**Kick-off: full-size two-legged humanoid robot**

We build robots to order, one at a time, for university and company laboratories. Several customers now want an adult-sized electric humanoid to study walking and handing things to people. Each will own a single robot and look after it with hand tools. Plan for 20 a year.

What it has to do:

- Stand 1,770 mm tall and weigh no more than 52 kg, battery included.
- Have 21 driven axes in all, with a head that turns and a gripping hand on each arm.
- Hold 1.5 kg in each hand with the arm straight out. From shoulder to fingertip it must reach at least 550 mm.
- Walk at 3 km/h on level, dry indoor floors.
- Run for 2.5 hours on a charge at a mean of 660 W, from a 48 V supply. No conductor may exceed 60 V DC, even when the joints brake.
- See its own hands, and the floor from 1 m ahead.

Safety and handling:

- A person behind the robot, or one holding a radio remote, must be able to cut the power to every drive. The computers must keep running, so that the recording survives.
- Whenever it is switched off, the robot hangs from the laboratory's hoist. The hoist has two slings that hook into DIN 580 M8 lifting eyes.
- The trunk's covers must come off while it hangs.
- The battery must come out without taking the load-bearing structure apart.

The robot works among people, so cables that could snag on hands or furniture should be few. How the axes are shared out, and how everything is driven and made, is open.

**Design reasoning**

## What the body weighs on

I estimate the links first, because every torque follows from them: trunk, battery, head and arms 27.4 kg, each leg 16 kg. That is about 59.5 kg, already over the target. I size for this weight, not for 52 kg.

- **Arm out:** the load sits 564 mm from the shoulder: 1.5 × 9.81 × 0.564 = 8.3 N m. The arm itself adds about 5.
- **One foot down:** the hip holds the trunk at 125 mm and the other leg at 250 mm: (27.4 × 0.125 + 16 × 0.25) × 9.81 = 73 N m.
- **Bent knee, one foot down:** 541 N acts on the knee. At 40° of bend it passes 141 mm from the knee axis: 76 N m.
- **Walking:** at two steps a second the knee folds 50° and back in 0.5 s, with a peak of π × 50 / 0.5 = 314°/s.

## Sharing out 21 axes, and where the heavy drives go

| Choice | Taken | Alternative | Why it loses |
|---|---|---|---|
| Axes | neck 1, arms 2 × 4, grippers 2, legs 2 × 5 | legs 2 × 6, arms 2 × 3 | Ankle roll would cost the arm its turning axis, which handing over needs; the floors are level |
| Knee drive | 118 mm below the hip pitch axis, with a rod to the shin | on the knee | 2.1 kg of motor and reducer would hang 542 mm down: 2.1 × (0.542² − 0.118²) = 0.59 kg m² more to swing |
| Ankle drive | in the calf, with a rod to the heel | on the ankle | 1.0 kg would sit 278 mm lower |
| Battery exit | through the front plate | through the back plate | The back plate carries the pelvis; a full-size opening would cut that load path |

The rod has its price. From 30 to 100° of bend it passes on 0.52 to 0.59 of the drive's torque, and only 0.22 when the knee is straight.

## Three drives for eighteen axes

Rated torque is motor × ratio × efficiency.

| Drive | Rated / peak, N m | Axes | Need in the cases above, N m |
|---|---|---|---|
| Small: 0.27 × 100 × 0.75 | 20 / 30 | all arm axes | 13, shoulder |
| Middle: 0.74 × 120 × 0.85 | 75 / 150 | hip roll, hip yaw, ankle | 73, hip roll |
| Large: 2.8 × 64 × 0.85 | 150 / 300 | hip pitch, knee | 76 at the knee, where 78 / 155 arrive |

Hip pitch needs about 40 N m when the trunk leans 30° (27.4 × 9.81 × 0.3 × sin 30°). It shares the knee's unit all the same, because two equal drives fit one two-lobed housing; the missed weight target speaks against that.

At the ankle, 75 N m lets the 574 N above it act 131 mm ahead of the axis. The foot plate reaches 160 mm, so standing on the toes uses peak torque.

The middle reducer's crossed-roller bearing is specified for 450 N m of tilting. The hip yaw drive sees 300 from pitch and 150 from roll at their peaks, together 335.

Bought servos turn the neck (2 N m) and the grippers (1 N m). A gripper presses with 1 / 0.047 = 21 N. With rubber at a friction of 0.6 on both sides that holds 25 N, against 15 N of load.

## A trunk built round its battery

The pack measures 172 × 92 × 240 mm. It stands between a 10 mm back plate and a 5 mm front plate, 94 mm apart. The front plate is a frame with a 174 mm wide opening, and the computers' tray closes it.

The neck beam has ears for two M8 pillars, 40 mm high. They bring the eyes' threads up to the seam between chest and back, so both shells come off on the hoist. Half the weight on an ear gives 292 × 29 / (24 × 10² / 6) = 21 MPa with upright slings; 6061-T6 yields at about 240.

## Joints that come apart by hand

Knee and ankle turn on needle bearings, with 17 and 12 mm pins. Each pin has a shoulder, so its screw clamps the inner rings against one cheek of the fork and leaves the other cheek free. The pins slide in without a press.

The ankle's levers are both 40 mm. At 150 N m the rod carries 3.75 kN with the levers square to it, and 5.8 kN at one end of travel, 50° from square.

## Pieces at twenty a year

| Pieces | Material | Process, and what it asks |
|---|---|---|
| Pelvis, hip housings and brackets, thigh spars, shin plates, foot beams | aluminium 7075-T6 | milled from both sides; pockets open to a face, corners rounded |
| Yaw housings, hip covers, elbow barrels | 6061-T6 | milled |
| Back plate; front plate, tray | 7075-T6; 6061-T6 | laser cut, holes drilled in a jig |
| Small and middle motor housings, shields | 6061-T6 | turned, bolt circles drilled |
| Rotor shafts | stainless 303 | turned, journals ground in one set-up; austenitic, to leave the encoder magnet's field alone |
| Pivot and rod pins | 42CrMo4 | turned and ground |
| Chest, back, thigh and shin shells | ABS, 3 mm | vacuum-formed; split at the widest line, leg and trunk shells with 3° of draft |
| Arm shells, thigh and knee caps, shoes | tough resin | printed |
| Jaw, palms, fingers | ABS | printed |
| Soles; grip pads | NR; NBR rubber | laser cut, glued |

Motors, reducers, bearings, rod ends, battery, computers and camera are bought.

## Power, stopping and cables

Thirteen cells reach 13 × 4.2 = 54.6 V when full. Above 57 V the power board switches a 3.3 ohm resistor across the bus.

A mushroom button in the back and a radio relay lie in series with the contactor's coil. The contactor feeds all 21 drives. The computers have their own outlet on the pack.

The arm looms run inside, through the hollow shafts of the shoulder pitch and arm yaw drives. At the hips that isn't possible: the leg drives have solid shafts. There an 11 mm loom makes two outside loops, gripped at both ends. There are no hoses.

## Assembly and service

1. Build and run in each motor, then slide on its reducer, which is screwed on from the output side and comes off the same way.
2. Fit floor, pelvis and gussets to the back plate, then the hip roll drives.
3. Add the legs and arms, then front plate, neck and head.
4. Slide in the battery, close the tray, fit chest and back.

To change the battery, take off chest, back and tray, unplug the pack, and undo four screws from behind.

## Check against the brief

| Target | Verdict |
|---|---|
| 1,770 mm | met |
| 52 kg | **missed:** about 59.5 kg; solid plates and large reducers are the cause. Before release 7.5 kg must come out of the plates, housings and hip pitch drives; whether thinner metal and smaller drives are strong enough has to be worked out |
| 21 axes | met |
| 1.5 kg a hand | met on torque: 13 of 20 N m at the shoulder; the grip's friction of 0.6 is to be tested |
| Reach 550 mm | met: 268 + 206 + 62 + 80 = 616 mm |
| 3 km/h | to be tested; the knee gives 380°/s in its working range |
| 2.5 h at 660 W | 1.65 / 0.66 = 2.5 h with nothing in reserve; to be tested. An aged pack falls short, so how much larger it must be has to be worked out |
| Below 60 V | not shown: at 60 V the resistor takes 60² / 3.3 = 1,090 W, while two large drives can brake with 2 × 300 × 3.93 = 2,360 W, and after a stop the pack takes none of it. A resistor of fewer ohms or a limit on braking has to be worked out; hard braking to be tested |
| Floor from 1 m | met for the line of sight, which clears the display at 68°, so from about 0.7 m; the picture through the tinted visor is to be tested |
| Hands in view | to be tested; the camera looks 35° down |
| Stop from behind or by radio | met: either opens the contactor, and the computers run on from their own outlet |
| Covers off on the hoist, M8 eyes | met for chest and back; **missed** for the rest: the neck's cover needs the head off, and the shoulder rings need the arms off. Both must be split |
| Battery out, structure whole | met |
| Few loose cables | partly met: two loops at each hip, and the short cables to its roll and yaw drives; a guard over them has to be worked out |
| Care with hand tools | met for covers, battery, reducers and pivot pins; bearings and rod pins are pressed in, so their spares must come ready fitted |

Weak spots that stay open:

- Hip roll has 2 N m in hand at its rating with empty hands. With 1.5 kg in each it needs 77 N m, which draws on peak torque.
- On one leg the knee needs 94 N m at 50° of bend, and 80 at 40° with both hands loaded. Both are above its rating, so those postures must be brief; how soon knee and hip roll drives overheat has to be worked out.
- Without ankle roll, sideways balance comes from stepping. Standing still on one leg can't be counted on; customers must be asked whether they need it.

To be settled before anyone works near a robot:

- There are no brakes, so after a stop the robot sinks. Whenever the drives are live it must be hooked, with slack slings, to a hoist that travels with it; the head then has less room to turn. Two shock absorbers for the slings must come with each robot; they aren't chosen yet. **Missed:** the ears and pillars are sized for a resting load only. How softly the absorbers must give to keep the jerk of a fall within the M8 eyes' rating, and whether ears and pillars bear that pull, also when it slants, has to be worked out.
- **Missed:** there are no hard stops, so a faulty drive can run a joint too far and tear its cables. Each arm and leg joint needs one just past its range. Where they find room, and how they bear a drive's peak torque together with the blow of its rotor and the limb, has to be worked out.
- Within its range a joint can trap a hand, as behind the knee or between arm and trunk. The controller must open the contactor when an arm pushes harder than its load explains, at a force to be tested, and hands must keep off the legs while the drives are live.

What is missed here and in the check against the brief isn't mended in the model yet: it still has the heavy plates, housings and hip pitch drives, the unsplit neck cover and shoulder rings, and the ears and pillars sized for a resting load, and it lacks the hard stops.

design.py (build123d, millimetres) builds the pieces and their assembly, and ends with product, the parts list, where each made piece names the folder of its shop programs. Part 1 of 5:

FILE: design.py
"""A full-size electric biped with 21 driven axes. x is to its left, y to its back, z up."""
import math
from bisect import bisect
from collections import defaultdict, namedtuple
from dataclasses import dataclass
from functools import cache
from itertools import accumulate

from build123d import *


def sin(degrees):
    return math.sin(math.radians(degrees))


def cos(degrees):
    return math.cos(math.radians(degrees))


# ---------------------------------------------------------------- skeleton
HEIGHT = 1770
SPINE_Y = 10  # plane of the neck axis, the shoulder axes and the trunk's seam
NECK_Z = 1558  # seam between neck and head
SHOULDER_X, SHOULDER_Z, SHOULDER_TILT = 223, 1422, 7  # where pitch and roll cross; the pitch axis rises outward
ARM_SEAM, UPPER_ARM, FOREARM = 152, 268, 206  # roll axis to yaw seam and to elbow; elbow to wrist
KNUCKLE_X, KNUCKLE, FINGER = 21, 62, 80  # knuckle outboard of and below the wrist; knuckle to finger tip
HIP_X, ROLL_Z, PITCH_Z = 125, 1120, 1011
LOBES, THIGH, SHIN = 118, 424, 403  # hip pitch axis to knee drive; knee drive to knee; knee to ankle
ANCHOR, KNEE_LEVER, KNEE_LEVER_ANGLE = 78, 44, 18  # knee four-bar: rod anchor above the knee drive, lever on the shin
CALF_DRIVE, ANKLE_LEVER = 125, 40  # ankle drive below the knee; both levers of the ankle parallelogram

# The stance as drawn, in degrees
ARM_OUT, ARM_TURN, ELBOW_BEND = 8, 16, 13
CLUSTER_SLOPE, THIGH_SLOPE, SHIN_SLOPE = 38, 6, 5
ANKLE_Z = PITCH_Z - LOBES * cos(CLUSTER_SLOPE) - THIGH * cos(THIGH_SLOPE) - SHIN * cos(SHIN_SLOPE)

# ---------------------------------------------------------------- skin
# Rows: z, x from, x to, front y, back y, fullness in front, fullness behind (2 is an ellipse, 4 nearly square).
FORMED_WALL, PRINTED_WALL, SEAM = 3, 2.2, 0.15
DRAFT = 3  # the formed shells lean in from their seams
SEAM_DEPTH, SEAM_BALL, SEAM_STEP = 0.5, 2, 6  # the grooves between panels
HEAD_ROWS = ((1554, -30, 30, -90, 36, 2.6, 2.2), (1564, -39, 39, -95, 42, 2.4, 2.2), (1578, -49, 49, -99, 50, 2.3, 2.2),
             (1594, -59, 59, -102, 58, 2.2, 2.2), (1626, -70, 70, -106, 74, 2.1, 2.2), (1650, -74, 74, -106, 84, 2.1, 2.2),
             (1668, -75, 75, -105, 87, 2.1, 2.2))
NECK_ROWS = ((1458, -78, 78, -98, 84, 4, 4), (1476, -78, 78, -91, 82, 4, 4), (1494, -76, 76, -75, 78, 3.5, 3.5), (1508, -71, 71, -57, 71, 2.8, 2.8),
             (1521, -62, 62, -45, 61, 2.1, 2.1), (1535, -51, 51, -38, 57, 2, 2), (1546, -46, 46, -36, 56, 2, 2),
             (NECK_Z - 0.5, -45, 45, -35, 55, 2, 2))
TRUNK_ROWS = ((970, -92, 92, -72, 84, 3, 3.2), (1040, -120, 120, -88, 92, 3, 3.4), (1130, -140, 140, -103, 98, 3.1, 3.6),
              (1197, -144, 144, -106, 101, 3.2, 3.6), (1250, -135, 135, -107, 102, 3.2, 3.6), (1285, -136, 136, -109, 103, 3.1, 3.6),
              (1320, -147, 147, -110, 104, 2.9, 3.5), (1352, -170, 170, -111, 104, 2.5, 3.3), (1385, -189, 189, -112, 104, 2.3, 3.2),
              (1420, -189, 189, -111, 104, 2.3, 3.2), (1455, -176, 176, -106, 100, 2.3, 3.1), (1481, -156, 156, -97, 95, 2.3, 2.9),
              (1498, -129, 129, -84, 90, 2.5, 2.8), (1514, -101, 101, -62, 83, 2.6, 2.7), (1531, -68, 68, -28, 70, 2.4, 2.6))
UPPER_ARM_ROWS = ((-ARM_SEAM + 0.5, -45, 45, -45, 45, 2, 2), (-110, -44, 48, -46, 46, 2.2, 2.2), (-55, -45, 49, -48, 48, 2.6, 2.6),
                  (-22, -46, 46, -50, 50, 3.1, 3.1), (0, -45, 43, -50, 50, 3.5, 3.5))
SLEEVE_ROWS = ((-244, -37, 37, -18, 32, 2.8, 2.6), (-228, -41, 41, -23, 38, 2.8, 2.5), (-214, -43, 43, -32, 41, 2.6, 2.4),
               (-197, -44, 44, -41, 44, 2.3, 2.2), (-172, -45, 45, -45, 45, 2, 2), (-ARM_SEAM - 0.5, -45, 45, -45, 45, 2, 2))
FOREARM_ROWS = ((-FOREARM + 0.3, -27, 27, -25, 25, 2.3, 2.3), (-165, -31, 31, -27, 29, 2.3, 2.3), (-115, -38, 38, -30, 34, 2.4, 2.4),
                (-75, -42, 42, -30, 37, 2.6, 2.6), (-46, -45, 45, -26, 39, 3.1, 3.1), (-22, -46, 46, -34, 39, 3.7, 3.7), (0, -46, 46, -39, 39, 4, 4))
PALM_ROWS = ((-KNUCKLE, 8, 34, -33, 33, 3.6, 3.6), (-50, 1, 34, -34, 34, 3, 3), (-36, -16, 31, -34, 33, 2.6, 2.6), (-19, -29, 29, -31, 29, 2.4, 2.4),
             (0, -27, 27, -25, 25, 2.3, 2.3))
THUMB_ROWS = ((-105, -31, -17, -26, -9, 2.4, 2.4), (-82, -36, -16, -28, -7, 2.4, 2.4), (-55, -40, -17, -30, -5, 2.3, 2.3),
              (-30, -39, -9, -31, 0, 2.2, 2.2), (-8, -22, 0, -18, 4, 2, 2))
FINGER_ROWS = ((-FINGER + 6, -32, -17, -22, 22, 3.4, 3.4), (-56, -22, -3, -28, 28, 3.4, 3.4), (-32, -11, 10, -32, 32, 3.4, 3.4),
               (-12, -11, 13, -33, 33, 3.6, 3.6), (0, -13, 13, -33, 33, 4, 4))
THIGH_ROWS = ((0, -44, 44, -76, 24, 2.9, 2.3), (28, -52, 52, -82, 32, 2.9, 2.3), (62, -55, 55, -86, 40, 2.9, 2.3), (125, -59, 59, -88, 51, 2.9, 2.3),
              (190, -63, 63, -89, 61, 2.9, 2.3), (255, -67, 67, -91, 70, 2.9, 2.3), (316, -66, 66, -91, 76, 2.9, 2.3),
              (378, -60, 60, -88, 72, 2.9, 2.3))
SHIN_ROWS = ((-398, -40, 40, -38, 55, 2.6, 2.8), (-357, -43, 43, -44, 58, 2.6, 2.8), (-292, -49, 49, -50, 62, 2.6, 2.8),
             (-228, -55, 55, -57, 68, 2.7, 2.8), (-164, -61, 61, -64, 74, 3.4, 3.4), (-112, -62, 62, -68, 76, 3.7, 3.9),
             (-72, -59, 59, -57, 73, 3.2, 3.4), (-38, -53, 53, -44, 64, 2.9, 2.6), (-8, -45, 45, -33, 48, 3, 2.4))
KNEE_CAP_ROWS = ((-95, -23, 23, -67, -20, 3.4, 4), (-84, -31, 31, -71, -5, 3.6, 4), (-55, -35, 35, -78, 12, 4, 5), (0, -36, 36, -88, 20, 4.5, 5),
                 (28, -35, 35, -91, 20, 4.5, 5))
HOOD_ROWS = ((336, -59, 59, -80, 70, 2.3, 2.3), (378, -54, 54, -80, 69, 2.3, 2.3), (402, -46, 46, -78, 66, 2.3, 2.3),
             (418, -36, 36, -76, 63, 2.3, 2.3))
SHOE_ROWS = ((-164, -27, 27, -13, 1, 3.4, 2), (-157, -35, 35, -20, 1, 3.2, 2), (-134, -43, 43, -30, 1, 3, 2), (-94, -48, 48, -45, 1, 2.7, 2),
             (-50, -46, 46, -59, 1, 2.7, 2), (-12, -42, 42, -65, 1, 2.8, 2), (26, -39, 39, -55, 1, 2.9, 2), (56, -35, 35, -44, 1, 3, 2),
             (74, -31, 31, -35, 1, 3, 2), (82, -24, 24, -25, 1, 3, 2))
TRUNK_SECTIONS, LEG_SECTIONS = 42, 20  # through which their skins are lofted
# y of each body's widest line; its shell parts there, to fit the printer or leave the tool
HEAD_MID, THIGH_MID, SHIN_MID = -4, -4, 4

# Trim lines: corners (u, v, radius). Seen from the front for the trunk, from the side (y, z) for the others.
CHEST_TRIM = ((0, 976, 0), (57, 976, 66), (141, 1196, 12), (170, 1198, 0))
BACK_TRIM = ((0, 1040, 0), (52, 1040, 30), (70, 1196, 28), (170, 1198, 0))
CHEST_COLLAR, BACK_COLLAR = ((71, 1540, 0), (71, 1465, 58), (0, 1465, 0)), ((71, 1540, 0), (71, 1508, 24), (0, 1508, 0))
CHEST_LINES = (((150, 1416, 0), (116, 1408, 26), (111, 1300, 200), (117, 1240, 0)), ((121, 1228, 0), (62, 1100, 52), (0, 1096, 0)))
ARM_LINE = ((-55, 8, 0), (12, 2, 28), (14, -114, 24), (55, -120, 0))  # carries the chest's seam on over the upper arm
THIGH_TRIM = ((-100, 62, 0), (-36, 6, 30), (2, 6, 8.5), (90, 240, 0), (90, 338, 0), (22, 370, 40), (-14, 370, 27), (-62, 330, 80), (-100, 299, 0))
SHIN_TRIM = ((-80, -75, 0), (-20, -14.5, 22), (8, -14.5, 6.5), (90, -171, 0), (90, -358, 0), (22, -392, 30), (-12, -392, 22), (-80, -330, 0))
# The notches of the front shells, seen from the front
THIGH_NOTCH, KNEE_NOTCH = ((0, 68, 0), (37, 68, 18), (40, -4, 0), (0, -4, 0)), ((0, -97, 0), (33, -97, 20), (37.5, -52, 80), (37.5, 0, 0), (0, 0, 0))
ANKLE_NOTCH = ((0, -323, 0), (26, -323, 19), (34, -370, 60), (34, -410, 0), (0, -410, 0))
# The creases round the knee's two notches, seen from the front; they are fine grooves
KNEE_CREASES = {"thigh": ((-44, 66, 0), (-36, 93, 22), (36, 93, 22), (44, 66, 0)), "shin": ((-44, -90, 0), (-40, -126, 24), (40, -126, 24), (44, -90, 0))}
KNEE_PANEL = ((-28, 14, 0), (-22, -84, 8), (22, -84, 8), (28, 14, 0))  # the seam round the knee cap's face
KNEE_CAP_SCREW = (-31, -18)  # y, z of the screw in each of its flanks
HELMET_TRIM = ((-115, 1550, 0), (-70, 1558, 40), (-4, 1600, 60), (36, 1676, 30), (100, 1664, 0))

# ---------------------------------------------------------------- threads and bearings
PITCH = {2.5: 0.45, 3: 0.5, 4: 0.7, 5: 0.8, 6: 1, 8: 1.25}  # ISO 261 coarse
CLEAR = {2.5: 2.9, 3: 3.4, 4: 4.5, 5: 5.5, 6: 6.6, 8: 9}  # ISO 273 medium
SUNK_HEAD, LEAD_IN, SLIP = 2.24, 0.5, 0.04  # ISO 10642 head over thread; chamfer of seats; play of pilots and bonded seats
H7, N7, K5 = 0.01, -0.016, 0.006  # how far the bearings' sliding seats, tight seats and journals lie off their nominal sizes
BEARINGS = {"6800": (10, 19, 5), "6801": (12, 21, 5), "6902": (15, 28, 7), "6805": (25, 37, 7), "NA4901": (12, 24, 13), "NA4903": (17, 30, 13)}
NEEDLE_RING = 0.5  # a sealed needle bearing's inner ring stands out so far on each side
DOWELS, DOWEL_FIT, DOWEL_IN = {4: 10, 5: 12}, 0.02, 6  # ISO 2338 lengths; tight in one piece and free in the other; depth in the first
Bolts = namedtuple("Bolts", "circle count m start")
Pins = namedtuple("Pins", "circle d angles")


# ---------------------------------------------------------------- the three sizes of drive
@dataclass(frozen=True)
class Drive:
    """z is its axis; the reducer's case ends at z = 0, the output stands out_h above that, and the motor lies below."""
    name: str
    ratio: int
    od: float  # of the reducer's case
    case: float  # its length
    spigot: float  # its pilot in the wall that it is bolted to
    gear_d: float  # room for the gears
    out_d: float
    out_h: float
    pilot: float  # the output's centring bore
    stator: float  # its diameter
    stack: float  # its length
    coil: float  # overhang of the windings
    rotor: float  # diameter over the magnets
    seat: float  # their seat on the shaft
    bearing: str
    bore: float  # for cables; 0 in a solid shaft
    floor: float  # of the motor housing
    cap: float  # height of the cover over the board
    mount: Bolts  # case to wall
    out: Bolts  # link to output
    back: Bolts  # through the case into the motor housing, so that the reducer comes off a finished motor
    rear: Bolts  # cap, board and shield to housing
    out_pins: Pins = None  # dowels that take the torque from output to link
    case_pins: Pins = None  # and from the case to its wall, or to the motor housing if it has no wall

    shaft = property(lambda d: BEARINGS[d.bearing][0])
    journal = property(lambda d: d.shaft + K5)
    flat = property(lambda d: d.shaft * (0.45 if d.bore else 0.4))  # from the axis to the flat that drives the reducer
    race = property(lambda d: BEARINGS[d.bearing][1])
    race_seat = property(lambda d: d.race + H7)
    width = property(lambda d: BEARINGS[d.bearing][2])
    nose = property(lambda d: d.race + 7)  # the housing's pilot in the reducer
    z_floor = property(lambda d: -d.case - d.floor)
    z_stack = property(lambda d: d.z_floor - 1 - d.coil)
    z_rear = property(lambda d: d.z_stack - d.stack - d.coil - 1)
    z_washer = property(lambda d: d.z_rear + BEARING_OUT - d.width)
    z_lip = property(lambda d: d.z_washer - WAVE_GAP)
    z_shield = property(lambda d: d.z_rear - d.width - 1)
    z_board = property(lambda d: d.z_shield - BOARD_GAP)
    z_end = property(lambda d: d.z_board - BOARD - d.cap)
    lead = property(lambda d: Rot(0, 0, 90) * Pos(19 if d.bore else 29, 0, 0))  # where the motor's middle lead comes out
    lead_holes = property(lambda d: (4.8, 1.6) if d.bore else (7.2, 3))  # the leads' pitch, and their holes in the board
    leads = property(lambda d: [d.lead * Pos(0, k * d.lead_holes[0], 0) for k in (-1, 0, 1)])
    wire = property(lambda d: 2.3 if d.bore else 3.6)  # a lead over its insulation
    # Mouth of the board's sockets, which face -x
    socket = property(lambda d: (-21 if d.bore else -27, 0, d.z_board - BOARD - (2.2 if d.bore else 3.8)))
    sense = property(lambda d: Pos(20, -6.5, 0) if d.bore else Pos(30.5, 5, 0))  # where the output encoder's flat lead passes the board
    groove = property(lambda d: Rot(0, 0, -20 if d.bore else 10) * Pos(d.stator / 2, 0, 0))  # and where it passes outside the stator
    window = property(lambda d: 14 if d.bore else 24)  # width of the cap's opening over them


BOARD, BOARD_GAP, PILOT_H, CAP_T = 1.6, 2, 2, 1.2
BEARING_OUT = 1  # a rotor's rear bearing stands so far out of its seat
# The wave washer behind that bearing presses with 30 to 40 N. After 0.2 it lies flat and stops the rotor, 0.5 short of the board or its chip.
WAVE_GAP, WAVE_PRESS, WAVE_T = 0.6, 0.3, 0.4  # its room; how much higher it is; its strip
WAVES, RING_GAP = {"Small": 3, "Middle": 3, "Large": 4}, 0.7  # its waves; from the end of a hollow shaft to the board
CABLE_TUBE, CABLE_TUBE_WALL = 6.5, 0.25  # lines the hollow rotor shafts
BUSH_BORE, BUSH_MOUTH, BUSH_SPIGOT, BUSH_FOOT, CAP_HOLE = 5.4, 4, 0.6, 8.4, 16  # the bush at its end: bore, radius of the mouth, depth in the board
LOOM_BEND = 12  # the radius on which an arm's loom turns into that bush
COUNTERBORE = (7.6, 4.5)  # for the M4 cap screws in a large reducer's case
ENCODER_RING = (10.04, 15, 3)  # gives the chip beside it 110 mT radially and 45 mT tangentially
SMALL = Drive("Small", ratio=-100, od=60, case=19, spigot=41, gear_d=43, out_d=38, out_h=4.5, pilot=14,
              stator=50, stack=8, coil=3.5, rotor=34, seat=16, bearing="6800", bore=7, floor=6, cap=5.4,
              mount=Bolts(50, 4, 3, 45), out=Bolts(28, 4, 4, 45), back=Bolts(53, 3, 2.5, 0), rear=Bolts(55, 3, 2.5, 0))
MIDDLE = Drive("Middle", ratio=120, od=82, case=30, spigot=57, gear_d=51, out_d=54, out_h=5.5, pilot=22,
               stator=70, stack=10, coil=4, rotor=48, seat=20, bearing="6801", bore=0, floor=7, cap=6.4,
               mount=Bolts(70, 6, 4, 30), out=Bolts(40, 6, 5, 0), back=Bolts(65, 3, 3, 0), rear=Bolts(76, 3, 3, 0),
              out_pins=Pins(40, 5, (90, 270)), case_pins=Pins(70, 4, (60, 300)))
LARGE = Drive("Large", ratio=64, od=84, case=43, spigot=0, gear_d=62, out_d=66, out_h=1, pilot=30,
              stator=85, stack=26, coil=4, rotor=58, seat=25, bearing="6902", bore=0, floor=8, cap=0,
              mount=None, out=Bolts(52, 8, 6, 22.5), back=Bolts(75, 12, 4, 25), rear=MIDDLE.rear,
              out_pins=Pins(52, 5, (90, 270)), case_pins=Pins(75, 5, (100, 280)))
# The closed cover of a hip roll drive: height and back; reach, half width and end wall of the hood over its plugs; the plate that closes the hood
ROLL_COVER, ROLL_HOOD, ROLL_PLATE_T = (10, 2.4), (62, 17, 8), 4

# ---------------------------------------------------------------- trunk frame
FRONT_Y, FRONT_T, BACK_Y, BACK_T = -37, 5, 57, 10  # inner faces and thicknesses of the two frame plates
FLOOR_Z, FLOOR_T, BEAM_Z, BEAM_T = 1198, 8, 1480, 10  # underside of the floor; top of the neck beam
SEAT_Z, SEAT_T = -62.5, 12  # outer face of the shoulder seat, along the pitch axis
FLANK_X, FLANK_LUGS = 90, (1220, 1316)
BATTERY = (172, 92, 240)
PELVIS_R, PELVIS_H, PELVIS_T, PELVIS_WEB = 47, 52, 28, 5  # radius round a hip roll drive, half height, depth; its front wall
PELVIS_RAIL, PELVIS_TAB = 12, (44, 84, 1196)  # width of its rails and ribs; x from, x to and top of the tabs behind the back plate
GUSSET_X, GUSSET_T = 25, 10  # the plates that brace the pelvis to the battery floor
KEEL_Y, KEEL_Z, KEEL_SLOPE = -60, 970, 42  # the keel's lower front corner; its underside rises over the knee rods' upper ends
DUCT, DUCT_Z, DUCT_WALL = (63, 21), 1458, 1.2  # the air way over the battery
POWER_BOARD, POWER_Z, POWER_POST = (160, 92), 1350, 5
# The pillars that take two DIN 580 M8 lifting eyes, which are taken out in use. They stand in the seam: chest and back come off on the hoist.
HOIST_X, HOIST_H = 87, 40
TRAY, TRAY_T, TRAY_SCREW_Z = (102, 1208, 1446), 3, (1218, 1268, 1420)  # the computers' tray, the door to the battery: half width, from, to
LUG_T = 4  # of the units on the back plate, which are screwed on from behind
CLIP_X, CLIP_Z = 102, 1218  # the P-clip on a leg's cable
POWER_PLUGS = {**{name: (x, -46) for name, x in (("coil", -62), ("motor supply", -45), ("brake", -26.5), ("thermostat", -13.5), ("stop", -3),
                                                 ("inertial unit", 7), ("battery", 22), ("converter", 40), ("radio", 58))},
               "fan": (0, 46), "neck": (-42, 46), "computers": (42, 46),
               **{f"{name} {limb}": (side * x, z) for side, name in ((1, "left"), (-1, "right"))
                  for limb, x, z in (("bus", 16, 46), ("arm", 61, 46), ("leg", 80, 17), ("ankle", 80, 5), ("hip yaw", 80, -6),
                                     ("hip roll", 80, -17))}}  # x, z from its centre
# The pegs of the Micro-Fit, Mini-Fit and Mega-Fit sockets: behind the mouth, and to each side
POWER_PEGS = {**dict.fromkeys(("battery", "converter"), (5.1, 0)), **dict.fromkeys(("neck", "arm", "computers"), (5.1, 2.35)),
              **dict.fromkeys(("ankle", "yaw", "roll"), (7.1, 0)), "leg": (9.15, 0)}
SERVO_H, TOWER_H, NECK_BORE = 43, 68, 10  # neck servo and its bearing tower; the cable way through servo, spindle and jaw
NECK_BEARING_Z = TOWER_H - BEARINGS["6805"][2]  # its underside; the inner ring is pressed onto the spindle, up to the shoulder
NECK_FLOAT = 0.5  # the spindle seats on the servo alone; the outer ring slides in the tower, and stands so far above its seat's floor
FACE_Y, FACE_R, FACE_Z = -18, 60, (1606, 1676)  # the display's centre of curvature, radius and height
CAMERA, CAMERA_Y, CAMERA_Z, CAMERA_TILT = (90, 25), -62, 1696, 35  # it looks down over the display, at the hands and the floor from 0.7 m ahead

# ---------------------------------------------------------------- arms
CONE_BASE, CONE_R, TONGUE, NOSE_R, EAR_CLEAR = -56, 62, 19, 34, 47  # shoulder cone: base, its radius, half width and radius of its tongue
# The arm plate is a channel that fills the room between the yaw drive and the shell in steps
ARM_STEPS, ARM_POCKETS, ARM_EDGE = ((17, -37.5), (27, -31.5), (30, -25.5)), ((13, -34.5), (23.5, -27.5)), -20.5  # half width and y; y of its edges
ARM_HEAD_R, ARM_TAPER, ARM_POCKET_R, RING_R, RING_T, DRIVE_ROOM = 20, 42, 11, 40, 10, SMALL.od + 0.8
BARREL_R, BARREL, ELBOW_EAR, STEM = 33, 25, 39, 15  # elbow barrel: radius, half width; forearm ear radius; half depth of the stem
TUBE, TUBE_WALL, TUBE_Z = 20, 2, (-48, -FOREARM - 12)  # forearm tube
GRIP_MOTOR, GRIP_FLAT, FINGER_EAR = 20, 9, 22  # the servo lies in the knuckle, and a flat on its case keeps it from turning
PADS, PAD_T = {"Finger pad": (28, 48), "Thumb pad": (26, 12)}, 2  # rubber on the gripping faces: length, width
GRIP_HUB, GRIP_KEY, GRIP_END = 16, 12, -28  # its output: diameter, width across flats, end face
GRIP_LEAD, GRIP_WAY, GRIP_WAY_ANGLE = (5, 1.4), 9, 21  # the groove for its flat lead; the hole for the lead's plug, and how it leans

# ---------------------------------------------------------------- legs
YAW_R, YAW_H, YAW_BACK, LID_T = 45, 45, 46, 12  # yaw housing: radius, half height, flat back; its lid
LOBE_R, COVER_R, COVER_EDGE = 47, 53, 10
CUP_X, CUP_FLOOR, CUP_RIM = -20, -12, 27  # x from the leg's centre: inner face, floor and rim of the cups on the large outputs
CASE_X = CUP_FLOOR + LARGE.out_h
HOUSING_X, FLANGE_X, COVER_X, COVER_TOP = CASE_X + LARGE.case, 62, 69, 113
PLATE_X = CASE_X - LARGE.z_rear
MOTOR_PLATE_T, ANCHOR_T, ROD_X = 3.5, 9, -43
HUB_BUSH, HUB_SHANK = (15, 17, 10), 18  # ISO 3547 bush in the anchor; the hub pin's seat in the thigh
SPAR, SHIN_GAP, SHIN_T = 17.5, 18, 8  # half width of thigh spar and foot tongue; inner face and thickness of the shin plates
PIVOT_EDGE = 15.5  # outer faces of the knee and ankle bearings
PIVOTS = {"Knee": ("NA4903", 22, 38), "Ankle": ("NA4901", 18, 32)}  # bearing; bore and outside of the ISO 6525 thrust washers
THRUST_T, THRUST_PLAY = 1.5, 0.1  # their thickness (-0.05), and their play on each side in the fork
PIN_WASHERS = {"Knee": (6.4, 22, 4), "Ankle": (6.4, 17, 3)}  # hardened, they bridge the cheek's bore under the pin's screw
SHIN_BLOCKS, BLOCK, BLOCK_DOWEL = (-60, -215, -342), (30, 16), 4
CAP_Z, LUG_Z = 300, 96  # where the thigh shells are screwed
ROD_D, ROD_END, BALL_W = 12, 27, 12  # push rods; eye to rod; ISO 12240-4 M8 ball width
ROD_WALL = 2.6  # the knee's rod is a tube with the bore of an M8 tap drill
ROD_PIN, ROD_PIN_HEAD, ROD_PIN_FIT = 8, 1.5, 0.03  # the pins under the rod ends: diameter, height of the head, interference
ROD_PIN_GRIP = 13.5  # their length in the lever
CRANK_SHANK, CRANK_FIT, CRANK_EYE, CRANK_COLLAR = 18, 0.07, 30, 1  # the crank pin's shank, its interference, the eye round it, its collar
CRANK_X, CRANK_BOSS, HEEL_X = SHIN_GAP + 8.5, 11, 14  # face of the ankle drive's output; the crank's boss; centre of the rod end on the foot
SOLE_T, FOOT_PLATE_T, HEEL_Y, INSTEP = 3, 4, 28, 22
LOOP_D, HIP_CABLE_D, CABLE_SQUEEZE = 11, 7, 0.5  # a leg's loom; the cables of hip roll and hip yaw; by how much a strain relief squeezes them
GROMMET_HOLE, GROMMET_GRIP = 19, 4.2  # the strain reliefs at the ends of the loops
CLIP_T, CLIPS = 1.2, {"Cable clip": (LOOP_D, 4, 11), "Yaw cable clip": (HIP_CABLE_D, 3, 8)}  # P-clips: cable, screw, from the cable to the screw
PLUG_WAY = (13, 9, 3)  # the slots that the ankle's XT30 plug passes: length, width, corner


# ---------------------------------------------------------------- modelling helpers
HALF_TURN = [(cos(t), sin(t)) for t in range(181)]


def between(rows, count):
    """Rows at even steps along the outline, on curves that pass through the given rows and never overshoot them."""
    steps = [math.hypot(b[0] - a[0], max(abs(v - u) for u, v in zip(a[1:5], b[1:5]))) for a, b in zip(rows, rows[1:])]
    rates = [[(v - u) / h for u, v in zip(a, b)] for a, b, h in zip(rows, rows[1:], steps)]
    slopes = [rates[0], *([2 * p * q / (p + q) if p * q > 0 else 0 for p, q in zip(a, b)] for a, b in zip(rates, rates[1:])), rates[-1]]
    out = []
    for i in range(count):
        s, k = i * sum(steps) / (count - 1), 0
        while k < len(steps) - 1 and s > steps[k]:
            s, k = s - steps[k], k + 1
        t, h = s / steps[k], steps[k]
        out.append([(1 + 2 * t) * (1 - t) ** 2 * a + t * (1 - t) ** 2 * h * p + t * t * (3 - 2 * t) * b + t * t * (t - 1) * h * q
                    for a, b, p, q in zip(rows[k], rows[k + 1], slopes[k], slopes[k + 1])])
    return out


def arch(row, mid, side, lean, spots=12):
    """Points on the front (side -1) or back (+1) of a section, from its left end to its right. It leans in from mid by lean."""
    z, x0, x1, front, back, n_front, n_back = row
    mid = (front + back) / 2 if mid is None else mid
    deep, n, half = (front if side < 0 else back) - mid, n_front if side < 0 else n_back, (x1 - x0) / 2
    rays = [(c, s, (abs(c) ** n + abs(s) ** n) ** (-1 / n)) for c, s in HALF_TURN]
    fine = [complex(x0 + half + (half - lean * abs(deep) * s * r) * c * r, mid + deep * s * r) for c, s, r in rays]
    run = [0, *accumulate(abs(b - a) for a, b in zip(fine, fine[1:]))]
    cuts = [(bisect(run, s := run[-1] * k / spots) - 1, s) for k in range(1, spots)]
    points = [fine[0], *(fine[i] + (fine[i + 1] - fine[i]) * ((s - run[i]) / (run[i + 1] - run[i])) for i, s in cuts), fine[-1]]
    return [Vector(p.real, p.imag, z) for p in points]


def inset(grid, wall, closed):
    """Each ring of points moved in its own plane until it lies wall inside the surface."""
    out = []
    for i, ring in enumerate(grid):
        centre, n, points = sum(ring, Vector()) / len(ring), len(ring), []
        for k, p in enumerate(ring):
            along = ring[(k + 1) % n] - ring[k - 1] if closed or 0 < k < n - 1 else Vector(0, 1)
            way, up = Vector(along.Y, -along.X).normalized(), grid[min(i + 1, len(grid) - 1)][k] - grid[max(i - 1, 0)][k]
            way = way if way.dot(p - centre) > 0 else -way
            points.append(p - way * wall * math.hypot(1, up.dot(way) / up.Z))
        out.append(points)
    return out


@cache
def skin(rows, wall=0, mid=None, top=None, bottom=None, count=12, lean=0):
    """A smooth solid along z through the rows; with wall, the room so far inside it. top, bottom: (depth, fullness in x, in y) of a dome."""
    arches = [(arch(r, mid, 1, lean, 10), arch(r, mid, -1, lean, 10)) for r in between(rows, count)]
    grid = inset([back[3:-1] + front[:0:-1] + back[:3] for back, front in arches], wall, True)
    for dome, way in ((top, 1), (bottom, -1)):
        if dome:
            rim = grid[-1] if way > 0 else grid[0]
            c = sum(rim, Vector()) / len(rim)
            fx, fy = ((lambda u, n=n: (1 - u ** n) ** (1 / n)) for n in dome[1:])
            cap = [[c + Vector((p.X - c.X) * fx(u), (p.Y - c.Y) * fy(u), way * (dome[0] - wall) * u) for p in rim]
                   for u in (sin(a) for a in (14, 28, 42, 55, 67, 77, 85))]
            grid = grid + cap if way > 0 else cap[::-1] + grid
    return Solid.make_loft([Wire([Edge.make_spline(ring, periodic=True, parameters=list(range(len(ring) + 1)))]) for ring in grid])


def half_rings(rows, mid, side, depth, count):
    """Sections of the drafted front (side -1) or back (+1) half of a body, depth inside its surface."""
    rows, grid = between(rows, count), []
    for i, r in enumerate(rows):
        a, b = rows[max(i - 1, 0)], rows[min(i + 1, count - 1)]
        grid.append(arch(r, mid, side, math.tan(math.radians(DRAFT)) * math.hypot(1, (b[2] - a[2]) / (b[0] - a[0])), 16))
    return [Edge.make_spline(ring, parameters=list(range(len(ring)))) for ring in inset(grid, depth, False)]


@cache
def half_skin(rows, mid, side, outer, inner, count):
    """That half as a solid, outer inside its surface; with inner, only the layer between the two depths."""
    curves = [half_rings(rows, mid, side, depth, count) for depth in (outer, inner or 0)]
    if inner is None:
        return Solid.make_loft([Wire([a, Edge.make_line(a @ 1, a @ 0)]) for a in curves[0]])
    return Solid.make_loft([Wire([a, Edge.make_line(a @ 1, b @ 1), b, Edge.make_line(b @ 0, a @ 0)]) for a, b in zip(*curves)])


def path(corners, close=False):
    """A line through corners (u, v, radius), each rounded by its radius."""
    points, edges = [Vector(*c[:2]) for c in corners], []
    here = points[0]
    for before, p, after, c in zip(points, points[1:], points[2:] + points[:1], corners[1:]):
        if len(c) > 2 and c[2]:
            a, b = (before - p).normalized(), (after - p).normalized()
            half = a.get_angle(b) / 2
            start, end = (p + way * (c[2] * cos(half) / sin(half)) for way in (a, b))
            edges += [Edge.make_line(here, start), Edge.make_three_point_arc(start, p + (a + b).normalized() * (c[2] / sin(half) - c[2]), end)]
            here = end
        else:
            edges.append(Edge.make_line(here, p))
            here = p
    return Wire(edges + [Edge.make_line(here, points[0])] * close)


def outline(corners, plane=Plane.XY):
    """The face inside such a line, on a plane."""
    return plane * Face(path(corners, True))


def both_sides(corners):
    """A half outline that starts and ends on u = 0, completed by its mirror image."""
    return (*corners, *((-c[0], *c[1:]) for c in corners[-2:0:-1]))


def prism(corners, plane, start, end):
    """An outline drawn along the plane's normal from start to end."""
    return Solid.extrude(outline(corners, plane.offset(start)), plane.z_dir * (end - start))


def block(x0, x1, y0, y1, z0, z1):
    return Solid.make_box(x1 - x0, y1 - y0, z1 - z0, Plane((x0, y0, z0)))


def rod(d, start, end):
    start, end = Vector(start), Vector(end)
    return Solid.make_cylinder(d / 2, (end - start).length, Plane(start, z_dir=end - start))


def oblong(radius, x0, x1):
    """The outline round both drives of a hip, drawn along x."""
    return lever((0, 0), radius, (0, LOBES), radius, x0, x1)


def lever(a, ra, b, rb, x0, x1):
    """A plate along x whose outline wraps two circles (y, z)."""
    a, b = Vector(0, *a), Vector(0, *b)
    way = (b - a).normalized()
    lean = (ra - rb) / (b - a).length
    left, right = (way * lean + Vector(0, -way.Z, way.Y) * k * math.sqrt(1 - lean * lean) for k in (1, -1))
    rim = Wire([Edge.make_line(a + left * ra, b + left * rb), Edge.make_three_point_arc(b + left * rb, b + way * rb, b + right * rb),
                Edge.make_line(b + right * rb, a + right * ra), Edge.make_three_point_arc(a + right * ra, a - way * ra, a + left * ra)])
    return Solid.extrude(Pos(x0, 0, 0) * Face(rim), (x1 - x0, 0, 0))


def facing(point, way):
    """A place whose z points along way."""
    return Location(Plane(Vector(point), z_dir=Vector(way)))


def heading(place, way=(0, 0, 1)):
    return (place * Pos(Vector(way))).position - place.position


def circle(bolts, z=0, down=False):
    """The places of a bolt circle, looking up or down."""
    return [Rot(0, 0, bolts.start + 360 * k / bolts.count) * Pos(bolts.circle / 2, 0, z) * Rot(180 * down, 0, 0) for k in range(bolts.count)]


def pin_circle(pins, z=0, down=False):
    return [Rot(0, 0, angle) * Pos(pins.circle / 2, 0, z) * Rot(180 * down, 0, 0) for angle in pins.angles]


def within(frame, places):
    return [frame * p for p in places]


def below(places, depth):
    return [p * Pos(0, 0, -depth) for p in places]


def on_skin(body, point, way):
    """Where a ray from inside meets the body's surface, looking out square to it."""
    hit, normal = max(body.find_intersection_points(Axis(point, way)), key=lambda h: h[0].dot(Vector(way)))
    return facing(hit, normal if normal.dot(Vector(way)) > 0 else -normal)


def spun(corners):
    return Solid.revolve(outline(corners, Plane.XZ), 360, Axis.Z)


OUT = 0.2  # a cutter starts this far outside its face


def cut(*solids):
    add(list(solids), mode=Mode.SUBTRACT)


def keep(solid):
    add(solid, mode=Mode.INTERSECT)


def chamfered(corners):
    """Corners (r, z, chamfer) as points (r, z, radius); a negative chamfer is a radius."""
    points = []
    for before, c, after in zip(corners[-1:] + corners[:-1], corners, corners[1:] + corners[:1]):
        p, size = Vector(*c[:2]), c[2] if len(c) > 2 else 0
        points += [tuple(p + (Vector(*q[:2]) - p).normalized() * size)[:2] for q in (before, after)] if size > 0 else [(*c[:2], -size)]
    return points


def turn(corners):
    revolve(outline(chamfered(corners), Plane.XZ), Axis.Z)


def bore(places, profile):
    """Holes of one profile; each place's z points out of the piece."""
    tool = spun(profile)
    cut(*(p * tool for p in places))


def drilled(places, d, depth, out=OUT):
    """Blind holes that end in the drill's point."""
    bore(places, ((0, out), (d / 2, out), (d / 2, -depth), (0, -depth - 0.3 * d)))


def through(places, d, depth):
    bore(places, ((0, OUT), (d / 2, OUT), (d / 2, -depth - OUT), (0, -depth - OUT)))


def tapped(places, m, depth, blind=True):
    core, deep = (m - PITCH[m]) / 2, depth + 2 * PITCH[m]
    tail = ((m / 2, -depth), (core, -depth), (core, -deep), (0, -deep - 0.6 * core)) if blind else ((m / 2, -depth - OUT), (0, -depth - OUT))
    bore(places, ((0, OUT), (m / 2, OUT), *tail))


def countersunk(places, m, depth, out=0):
    """Clearance holes for ISO 10642 screws, whose heads end at the places; out clears a curved skin above them."""
    head, r = SUNK_HEAD * m / 2, CLEAR[m] / 2
    mouth = ((0, out + 1), (head + 0.1, out + 1), (head + 0.1, 0.1)) if out else ((0, OUT), (head + OUT, OUT))
    bore(places, (*mouth, (r, r - head), (r, -depth - OUT), (0, -depth - OUT)))


def seat(place, d, depth, blind=True):
    """A bore with a lead-in."""
    end = -depth - (0 if blind else OUT)
    bore([place], ((0, OUT), (d / 2 + LEAD_IN + OUT, OUT), (d / 2, -LEAD_IN), (d / 2, end), (0, end)))


def reamed(places, d, depth, blind=True):
    """A blind one is drilled on a little deeper."""
    core = d / 2 - 0.1
    tail = ((d / 2, -depth), (core, -depth), (core, -depth - 0.6), (0, -depth - 0.6 - 0.6 * core)) if blind else ((d / 2, -depth - OUT), (0, -depth - OUT))
    bore(places, ((0, OUT), (d / 2, OUT), *tail))


def broken_edge(face, size):
    """A chamfer round the outside of a face."""
    chamfer(face.outer_wire().edges(), size)


def turned_over(places):
    return [p * Rot(180, 0, 0) for p in places]


def insert_holes(places, d=4.1):
    """For M3 x 4 threaded inserts, with room for the screw's tip: 4.1 where they are bonded into resin, 4 where they are heat-set."""
    cut(*(p * rod(d, (0, 0, 1), (0, 0, -8)) for p in places))


def drive_mount(drive, place, wall):
    """Pilot bore, screw holes and dowel holes of the wall against which a drive's case bears; place is the drive's."""
    seat(place * Rot(180, 0, 0), drive.spigot + SLIP, wall, blind=False)
    countersunk(within(place, circle(drive.mount, wall)), drive.mount.m, wall)
    if drive.case_pins:
        reamed(within(place, pin_circle(drive.case_pins, wall)), drive.case_pins.d + DOWEL_FIT, wall, blind=False)


def output_mount(drive, place, thickness):
    """Pilot, screw holes and dowel holes of a piece that is bolted to a drive's output; place is the drive's."""
    face = place * Pos(0, 0, drive.out_h)
    r = (drive.pilot - SLIP) / 2
    add(face * spun(((0, 1), (r, 1), (r, 0.3 - PILOT_H), (r - 0.3, -PILOT_H), (0, -PILOT_H))))
    countersunk(within(face, circle(drive.out, thickness)), drive.out.m, thickness)
    if drive.out_pins:
        reamed(within(face, pin_circle(drive.out_pins, thickness)), drive.out_pins.d + DOWEL_FIT, thickness, blind=False)


# ---------------------------------------------------------------- frames of the links (side: +1 left, -1 right)
def handed(side):
    """Turns a piece that both sides share so that its +x points outward."""
    return Rot(0, 0, 90 - 90 * side)


def shoulder_frame(side):
    return Pos(side * SHOULDER_X, SPINE_Y, SHOULDER_Z) * handed(side) * Rot(0, 90 - SHOULDER_TILT, 0)


def arm_frame(side):
    return Pos(side * SHOULDER_X, SPINE_Y, SHOULDER_Z) * Rot(0, -side * ARM_OUT, 0)


def elbow_frame(side):
    return arm_frame(side) * Rot(0, 0, side * ARM_TURN)


def forearm_frame(side):
    return elbow_frame(side) * Pos(0, 0, -UPPER_ARM) * Rot(-ELBOW_BEND, 0, 0)


def finger_frame(side):
    return forearm_frame(side) * handed(side) * Pos(KNUCKLE_X, 0, -FOREARM - KNUCKLE)


def cluster_frame(side):
    return Pos(side * HIP_X, 0, PITCH_Z) * Rot(CLUSTER_SLOPE, 0, 0) * Pos(0, 0, -LOBES)


def thigh_frame(side):
    return cluster_frame(side) * Rot(-CLUSTER_SLOPE - THIGH_SLOPE, 0, 0) * Pos(0, 0, -THIGH)


def shin_frame(side):
    return thigh_frame(side) * Rot(THIGH_SLOPE + SHIN_SLOPE, 0, 0)


def foot_frame(side):
    return shin_frame(side) * Pos(0, 0, -SHIN) * Rot(-SHIN_SLOPE, 0, 0) * Pos(0, 0, -ANKLE_Z)


# ---------------------------------------------------------------- where the drives and screws sit, in their links' frames
X, Y, Z = Vector(1, 0, 0), Vector(0, 1, 0), Vector(0, 0, 1)
UPSIDE_DOWN = Rot(180, 0, 0)
PITCH_DRIVE = Pos(0, 0, SEAT_Z - 4)
ROLL_DRIVE = Pos(0, 4 - TONGUE, 0) * Rot(90, 0, 0)
RING_Z = 1 - ARM_SEAM  # underside of the yaw ring
YAW_DRIVE = Pos(0, 0, RING_Z + RING_T) * UPSIDE_DOWN
FLANGE_Z, STEM_Z = -ARM_SEAM - 1, -ARM_SEAM - 9  # top and underside of the elbow flange
ELBOW_DRIVE = Pos(BARREL - 4, 0, 0) * Rot(0, 90, 0)
LEVER_X = BARREL + 0.5
HIP_ROLL_DRIVE = Pos(0, BACK_Y + PELVIS_WEB, 0) * Rot(90, 0, 0)
HIP_YAW_DRIVE = Pos(0, 0, 5 - YAW_H) * UPSIDE_DOWN
ROLL_SPIN = {1: -75, -1: -105}  # a hip roll drive's sockets face up, and their hood leaves the ways for the driver free
YAW_SPIN, YAW_NOTCH = 90, 13  # its sockets face back, into a notch of that half width
DISC_Z = ROLL_Z - YAW_H - 0.5 - 8 - PITCH_Z  # underside of the yaw disc, above the pitch axis
HIP_DRIVE = Pos(CASE_X, 0, 0) * Rot(0, -90, 0)
HIP_DRIVES = (HIP_DRIVE, Pos(0, 0, LOBES) * HIP_DRIVE)
ANKLE_DRIVE = Pos(CRANK_X - MIDDLE.out_h, 0, -CALF_DRIVE) * Rot(0, 90, 0)
LEVER_PIN = Vector(0, -KNEE_LEVER * sin(KNEE_LEVER_ANGLE), KNEE_LEVER * cos(KNEE_LEVER_ANGLE))
ANCHOR_PIN_AT, HEEL_PIN_AT = facing((ROD_X + BALL_W / 2, 0, ANCHOR), -X), facing((HEEL_X - BALL_W / 2, ANKLE_LEVER, ANKLE_Z), X)
CRANK_PIN_AT = facing((CRANK_X + CRANK_BOSS, ANKLE_LEVER, 0), X)

SEAT_SCREWS = [Vector(v, 0, SEAT_Z - SEAT_T / 2) for v in (-12, 12)]

FRAME_SCREWS = [*((x, FLOOR_Z + FLOOR_T / 2, 4) for x in (-75, -25, 25, 75)), *((x, BEAM_Z - BEAM_T / 2, 4) for x in (-53, 53)),
                *((p.X, p.Z, 5) for side in (1, -1) for v in SEAT_SCREWS for p in [(shoulder_frame(side) * Pos(v)).position])]  # x, z, thread
FLANK_SCREWS = [(FLANK_X + 5, z) for z in (1240, 1296)]
TRAY_SCREWS = [(k * (FLANK_X + 5), z) for z in TRAY_SCREW_Z for k in (1, -1)]
BATTERY_SCREWS = [(x, z) for x in (-76, 76) for z in (1226, 1426)]
KEEL_SCREWS = [(x, 1092) for x in (-9, 9)]
TAB_Z = 1185
TAB_SCREWS = [(k * x, TAB_Z) for x in (52, 76) for k in (1, -1)]
TAB_DOWELS = [facing((x, BACK_Y + BACK_T, TAB_Z), Y) for x in (-64, 64)]
GUSSET_BACK, GUSSET_TOP = (1090, 1150), (-16, 36)  # z of a gusset's screws from behind, y of those from above
GUSSET_SCREWS = [facing((x, BACK_Y + PELVIS_T, z), Y) for x in (-GUSSET_X, GUSSET_X) for z in GUSSET_BACK]
FLOOR_SCREWS = [Pos(x, y, FLOOR_Z + FLOOR_T) for x in (-GUSSET_X, GUSSET_X) for y in GUSSET_TOP]
HOIST_AT = [Pos(x, SPINE_Y, BEAM_Z) for x in (-HOIST_X, HOIST_X)]
POWER_SCREWS = [(x * (POWER_BOARD[0] / 2 - 5), POWER_Z + z * (POWER_BOARD[1] / 2 - 5)) for x in (-1, 1) for z in (-1, 1)]
RING_SCREWS = [Pos(v, 0, SEAT_Z) for v in (-47, 47)]
CONE_SCREWS = [Pos(v, y, SEAT_Z + 0.5) * UPSIDE_DOWN for v in (-44, 44) for y in (-14.5, 14.5)]
TOWER_BOLTS, SERVO_BOLTS, SPINDLE_BOLTS, HEAD_BOLTS = Bolts(58, 4, 4, 45), Bolts(32, 3, 3, 90), Bolts(18, 3, 3, 90), Bolts(42, 3, 4, 90)
NECK_SCREWS = [Pos(x, SPINE_Y, BEAM_Z - BEAM_T) * UPSIDE_DOWN for x in (-50, 50)]
ARM_SHELL_SCREWS = {half: [Rot(0, 0, half * a) * facing((44.8, 0, RING_Z + 5.5), X) for a in (20, 160)] for half in (-1, 1)}
STEM_SCREWS = [Pos(x, y, STEM_Z - 6) * UPSIDE_DOWN for x in (-31, 31) for y in (-9, 9)]
SLEEVE_SCREW = (-19, STEM_Z - 13)  # x, z
TUBE_SCREWS, FOREARM_SCREWS = (-58, -94), (-112, -170)
WRIST_SCREW, WRIST_NUT = facing((0, 14, 9), Y), facing((0, -16, 9), -Y)
GRIP_SCREW, FINGER_SCREW = facing((-12.6, 0, 0), -X), facing((0, GRIP_END - 3, 0), -Y)
GRIP_WAY_AT = Rot(0, -GRIP_WAY_ANGLE, 0)  # from the knuckle toward the wrist
# With the fingers 5 degrees open the pads are parallel, centre on centre and 26 apart: 1 N m presses them with 21 N, which holds 25 N
GRIP_OPEN, GRIP_GAP, THUMB_Y, THUMB_TIP = 5, 26, -17.5, -111.5
FINGER_PAD_AT = Pos(-16.5, 0, -44) * Rot(0, -65, 0)
THUMB_PAD_AT = Pos(KNUCKLE_X, THUMB_Y, -KNUCKLE) * Rot(0, -GRIP_OPEN, 0) * FINGER_PAD_AT * Pos(0, 0, GRIP_GAP + 2 * PAD_T) * Rot(0, 180, 0)
CHIN_SCREWS = [Pos(x, -80, NECK_Z - 2.6) * UPSIDE_DOWN for x in (-9, 9)]
ROLL_SCREWS = [(x, z) for x in (-36, 36) for z in (-36, 36)]
ROLL_DOWELS = [facing((x, YAW_BACK, -12), Y) for x in (-36, 36)]
LID_SCREWS = [Pos(x, 40, YAW_H + LID_T) for x in (-20.5, 20.5)]
BRACKET_SCREWS = [Pos(x, y, DISC_Z - 6) * UPSIDE_DOWN for x in (-27, 33.5) for y in (-12, 12)]
BRACKET_DOWELS = [Pos(x, 0, DISC_Z) * UPSIDE_DOWN for x in (-33.5, 33.5)]
PLATE_SCREWS = [facing((PLATE_X + MOTOR_PLATE_T, y, z), X)
                for y, z in ((0, -46), (0, LOBES + 46), (-40, 34), (40, 34), (-40, LOBES - 34), (40, LOBES - 34))]
PLATE_DOWELS = [facing((PLATE_X, 44 * k, LOBES / 2 + 13 * k), X) for k in (-1, 1)]
COVER_SCREWS = [facing((FLANGE_X, y, LOBES / 2), -X) for y in (-36, 36)]
ANCHOR_SCREWS = [facing((CUP_X - 1 - ANCHOR_T, y, LOBES / 2), -X) for y in (-10, 10)]
COVER_GROMMETS = [facing((93, COVER_R * sin(a), z + COVER_R * cos(a)), (0, sin(a), cos(a))) for z, a in ((LOBES, 30), (0, 150))]
BLOCK_DOWELS = [facing((k * SHIN_GAP, 0, BLOCK_DOWEL), X * k) for k in (1, -1)]
BEAM_SCREWS = [Pos(x, y, SOLE_T) * UPSIDE_DOWN for x in (-12, 12) for y in (-99, 12)]
SHOE_SCREWS = {"toe": [Pos(x, y, SOLE_T) * UPSIDE_DOWN for x, y in ((0, -141), (-31, -20), (31, -20))],
               "heel": [Pos(x, 48, SOLE_T) * UPSIDE_DOWN for x in (-24, 24)]}

# Electronics on the frame: x, z of the centre; width, height, depth; screw spacing in x and z; what carries it;
# how far its screws lie below its centre; how far it stands off
Unit = namedtuple("Unit", "spots size spacing host drop lift", defaults=[0, 0])
HOSTS = {"Computer tray": (FRONT_Y - FRONT_T, -1, TRAY_T), "Back plate": (BACK_Y, 1, BACK_T),
         "Pelvis": (BACK_Y, 1, PELVIS_WEB)}  # inner face, way out, wall
UNITS = {"Computer": Unit(((-52, 1352), (52, 1352)), (100, 100, 30), (84, 84), "Computer tray"),
         "Graphics module": Unit(((0, 1255),), (104, 80, 35), (92, 60), "Computer tray"),
         "Loudspeaker": Unit(((0, 1428),), (70, 30, 16), (60, 0), "Computer tray"),
         "Contactor": Unit(((-58, 1258),), (50, 40, 24), (38, 0), "Back plate"), "Converter": Unit(((58, 1258),), (58, 37, 14), (46, 0), "Back plate"),
         "Stop button": Unit(((0, 1258),), (42, 42, 18), (47, 0), "Back plate"), "Fan": Unit(((0, 1441),), (60, 60, 15), (50, 0), "Back plate", 25, 10),
         "Power switch": Unit(((-20, TAB_Z),), (32, 22, 18), (24, 0), "Back plate"),
         "Charging socket": Unit(((20, TAB_Z),), (32, 22, 18), (24, 0), "Back plate"),
         "Brake resistor": Unit(((-51, ROLL_Z),), (29, 50, 16), (21.4, 39.7), "Pelvis"), "Radio stop": Unit(((51, ROLL_Z),), (32, 54, 18), (22, 44), "Pelvis")}
NOSES = {"Stop button": 40, "Power switch": 16, "Charging socket": 16}  # diameters of what shows in the back
STOP_COLLAR, STOP_HEAD = 36.5, (43, 53)  # above the plate: the collar ends at the skin, and the mushroom stands clear of it after its 5 of stroke
SINK_FAN = (50, 50, 10)  # on the heat sinks


def unit_screws(unit):
    """x, z of a unit's screws about its centre: two, side by side or on a diagonal."""
    return [(k * unit.spacing[0] / 2, k * unit.spacing[1] / 2 - unit.drop) for k in (-1, 1)]


def from_front(spots, y):
    return [facing((x, y, z), -Y) for x, z in spots]


def from_back(spots, y):
    return [facing((x, y, z), Y) for x, z in spots]


def unit_heads(host):
    """The units' screw holes, in the inner face of what carries them; in the back plate, which the battery covers, in its outer face."""
    y, way, wall = HOSTS[host]
    y, way = (y + wall, way) if host == "Back plate" else (y, -way)
    return [facing((x + u, y, z + v), Y * way) for unit in UNITS.values() if unit.host == host for x, z in unit.spots for u, v in unit_screws(unit)]


def rod_length(a, b):
    return (Vector(a) - Vector(b)).length - 2 * ROD_END


def knee_rod_eyes(side):
    return (cluster_frame(side) * Pos(side * ROD_X, 0, ANCHOR)).position, (shin_frame(side) * Pos(LEVER_PIN)).position


def ankle_rod_eyes(side):
    crank = (shin_frame(side) * Pos(CRANK_X + CRANK_BOSS + BALL_W / 2, 0, -CALF_DRIVE)).position
    return crank + Y * ANKLE_LEVER, (foot_frame(side) * Pos(HEEL_X, ANKLE_LEVER, ANKLE_Z)).position


def sided(piece, side):
    """The left piece, or its mirror image."""
    return piece.part if side > 0 else piece.part.mirror(Plane.YZ)


# ---------------------------------------------------------------- drives: made pieces
def encoder_way(d, place):
    """The output encoder's lead comes through the housing's floor, and passes the stator in a groove of the bore."""
    through([place * d.groove * Pos(-3, 0, -d.case)], 3, d.floor)
    cut(place * d.groove * rod(11, (-4.3, 0, d.z_floor), (-4.3, 0, d.z_rear)))


def make_motor_housing(d):
    r, z0 = d.od / 2, -d.case
    with BuildPart() as housing:
        turn(((d.race / 2 - 1.5, z0 + 1.5), (d.nose / 2 - SLIP / 2, z0 + 1.5, 0.4), (d.nose / 2 - SLIP / 2, z0), (r, z0, 0.4), (r, d.z_rear, 0.4),
              (d.stator / 2, d.z_rear, LEAD_IN), (d.stator / 2, d.z_stack), (d.stator / 2 - 0.6, d.z_stack), (d.stator / 2 - 0.6, d.z_floor),
              (d.race_seat / 2, d.z_floor, LEAD_IN), (d.race_seat / 2, d.z_floor + d.width), (d.race / 2 - 1.5, d.z_floor + d.width)))
        tapped(circle(d.rear, d.z_rear, down=True), d.rear.m, 7 if d.bore else 10)
        tapped(circle(d.back, -d.case), d.back.m, 7 if d.bore else d.floor, blind=bool(d.bore))
        encoder_way(d, Pos())
    return housing.part


def make_bearing_shield(d):
    """Closes the motor, carries its rear bearing and stands the driver board off."""
    r, pilot = d.od / 2, d.stator / 2 - SLIP / 2
    with BuildPart() as shield:
        turn(((d.race_seat / 2, d.z_rear, LEAD_IN), (pilot - 1.8, d.z_rear), (pilot - 1.8, d.z_rear + 1.5), (pilot, d.z_rear + 1.5, 0.4),
              (pilot, d.z_rear), (r, d.z_rear, 0.4), (r, d.z_board, 0.4), (d.stator / 2, d.z_board), (d.stator / 2, d.z_shield),
              (d.race / 2 - 1.5, d.z_shield), (d.race / 2 - 1.5, d.z_lip), (d.race_seat / 2, d.z_lip)))
        through(circle(d.rear, d.z_board, down=True), CLEAR[d.rear.m], d.z_rear - d.z_board)
        through([p * Pos(0, 0, d.z_rear) for p in d.leads], d.wire + 0.4, d.width + 1)  # each motor lead runs straight to its pad
        through([d.sense * Pos(0, 0, d.z_rear)], 3, d.width + 1)
    return shield.part


def make_drive_cap(d):
    r, top = d.od / 2, d.z_board - BOARD
    with BuildPart() as cap:
        turn(((d.stator / 2, top), (r, top, 0.4), (r, d.z_end, 1), (CAP_HOLE / 2, d.z_end, 0.4), (CAP_HOLE / 2, d.z_end + CAP_T, 0.3),
              (d.stator / 2, d.z_end + CAP_T)))
        x, y = d.socket[0] + 11, d.window / 2
        cut(prism(((-r - 1, -y), (x, -y, 3.5), (x, y, 3.5), (-r - 1, y)), Plane.XY, d.z_end, top))
        countersunk(circle(d.rear, d.z_end, down=True), d.rear.m, d.cap)
    return cap.part


ROLL_COVER_Z = MIDDLE.z_board - BOARD - ROLL_COVER[0], MIDDLE.z_board - BOARD  # its back and its rim
HOOD_SCREWS = [Pos(ROLL_HOOD[2] / 2 - ROLL_HOOD[0], y, ROLL_COVER_Z[0]) * UPSIDE_DOWN for y in (-10, 10)]


def hood_plan(reach, half, radius):
    return outline(((0, -half), (0, half), (-reach, half, radius), (-reach, -half, radius)))


def make_roll_cover():
    """Closes a hip roll drive, which stands outside the shells. The plate on its hood squeezes the cable into the notch."""
    d, (back, rim), (reach, half, wall) = MIDDLE, ROLL_COVER_Z, ROLL_HOOD
    with BuildPart() as cover:
        with BuildSketch(Plane.XY.offset(back)) as plan:
            Circle(d.od / 2)
            add(hood_plan(reach, half, 4))
            fillet([v for v in plan.vertices() if abs(abs(v.Y) - half) < 0.01 and v.X > -d.od / 2], 6)
        extrude(amount=rim - back)
        broken_edge(cover.faces().sort_by(Axis.Z)[0], 0.5)
        with BuildSketch(Plane.XY.offset(back + ROLL_COVER[1])):
            Circle(d.stator / 2)
            add(hood_plan(reach - wall, d.window / 2, 3.5))
        extrude(amount=rim - back, mode=Mode.SUBTRACT)
        cut(block(-reach, wall - reach, -HIP_CABLE_D / 2, HIP_CABLE_D / 2, rim - HIP_CABLE_D + CABLE_SQUEEZE, rim))
        countersunk(circle(d.rear, back, down=True) + HOOD_SCREWS, d.rear.m, rim - back)
    return cover.part


def make_roll_cover_plate():
    rim, (reach, half, _) = ROLL_COVER_Z[1], ROLL_HOOD
    with BuildPart() as plate:
        with BuildSketch(Plane.XY.offset(rim)):
            add(hood_plan(reach, half, 4))
            Circle(MIDDLE.od / 2 + 0.4, mode=Mode.SUBTRACT)
        extrude(amount=ROLL_PLATE_T)
        tapped(below(HOOD_SCREWS, ROLL_COVER[0]), 3, ROLL_PLATE_T, blind=False)
    return plate.part


def shaft_ends(d):
    return -d.case + (9 if d.bore else 14), d.z_board + RING_GAP if d.bore else d.z_shield
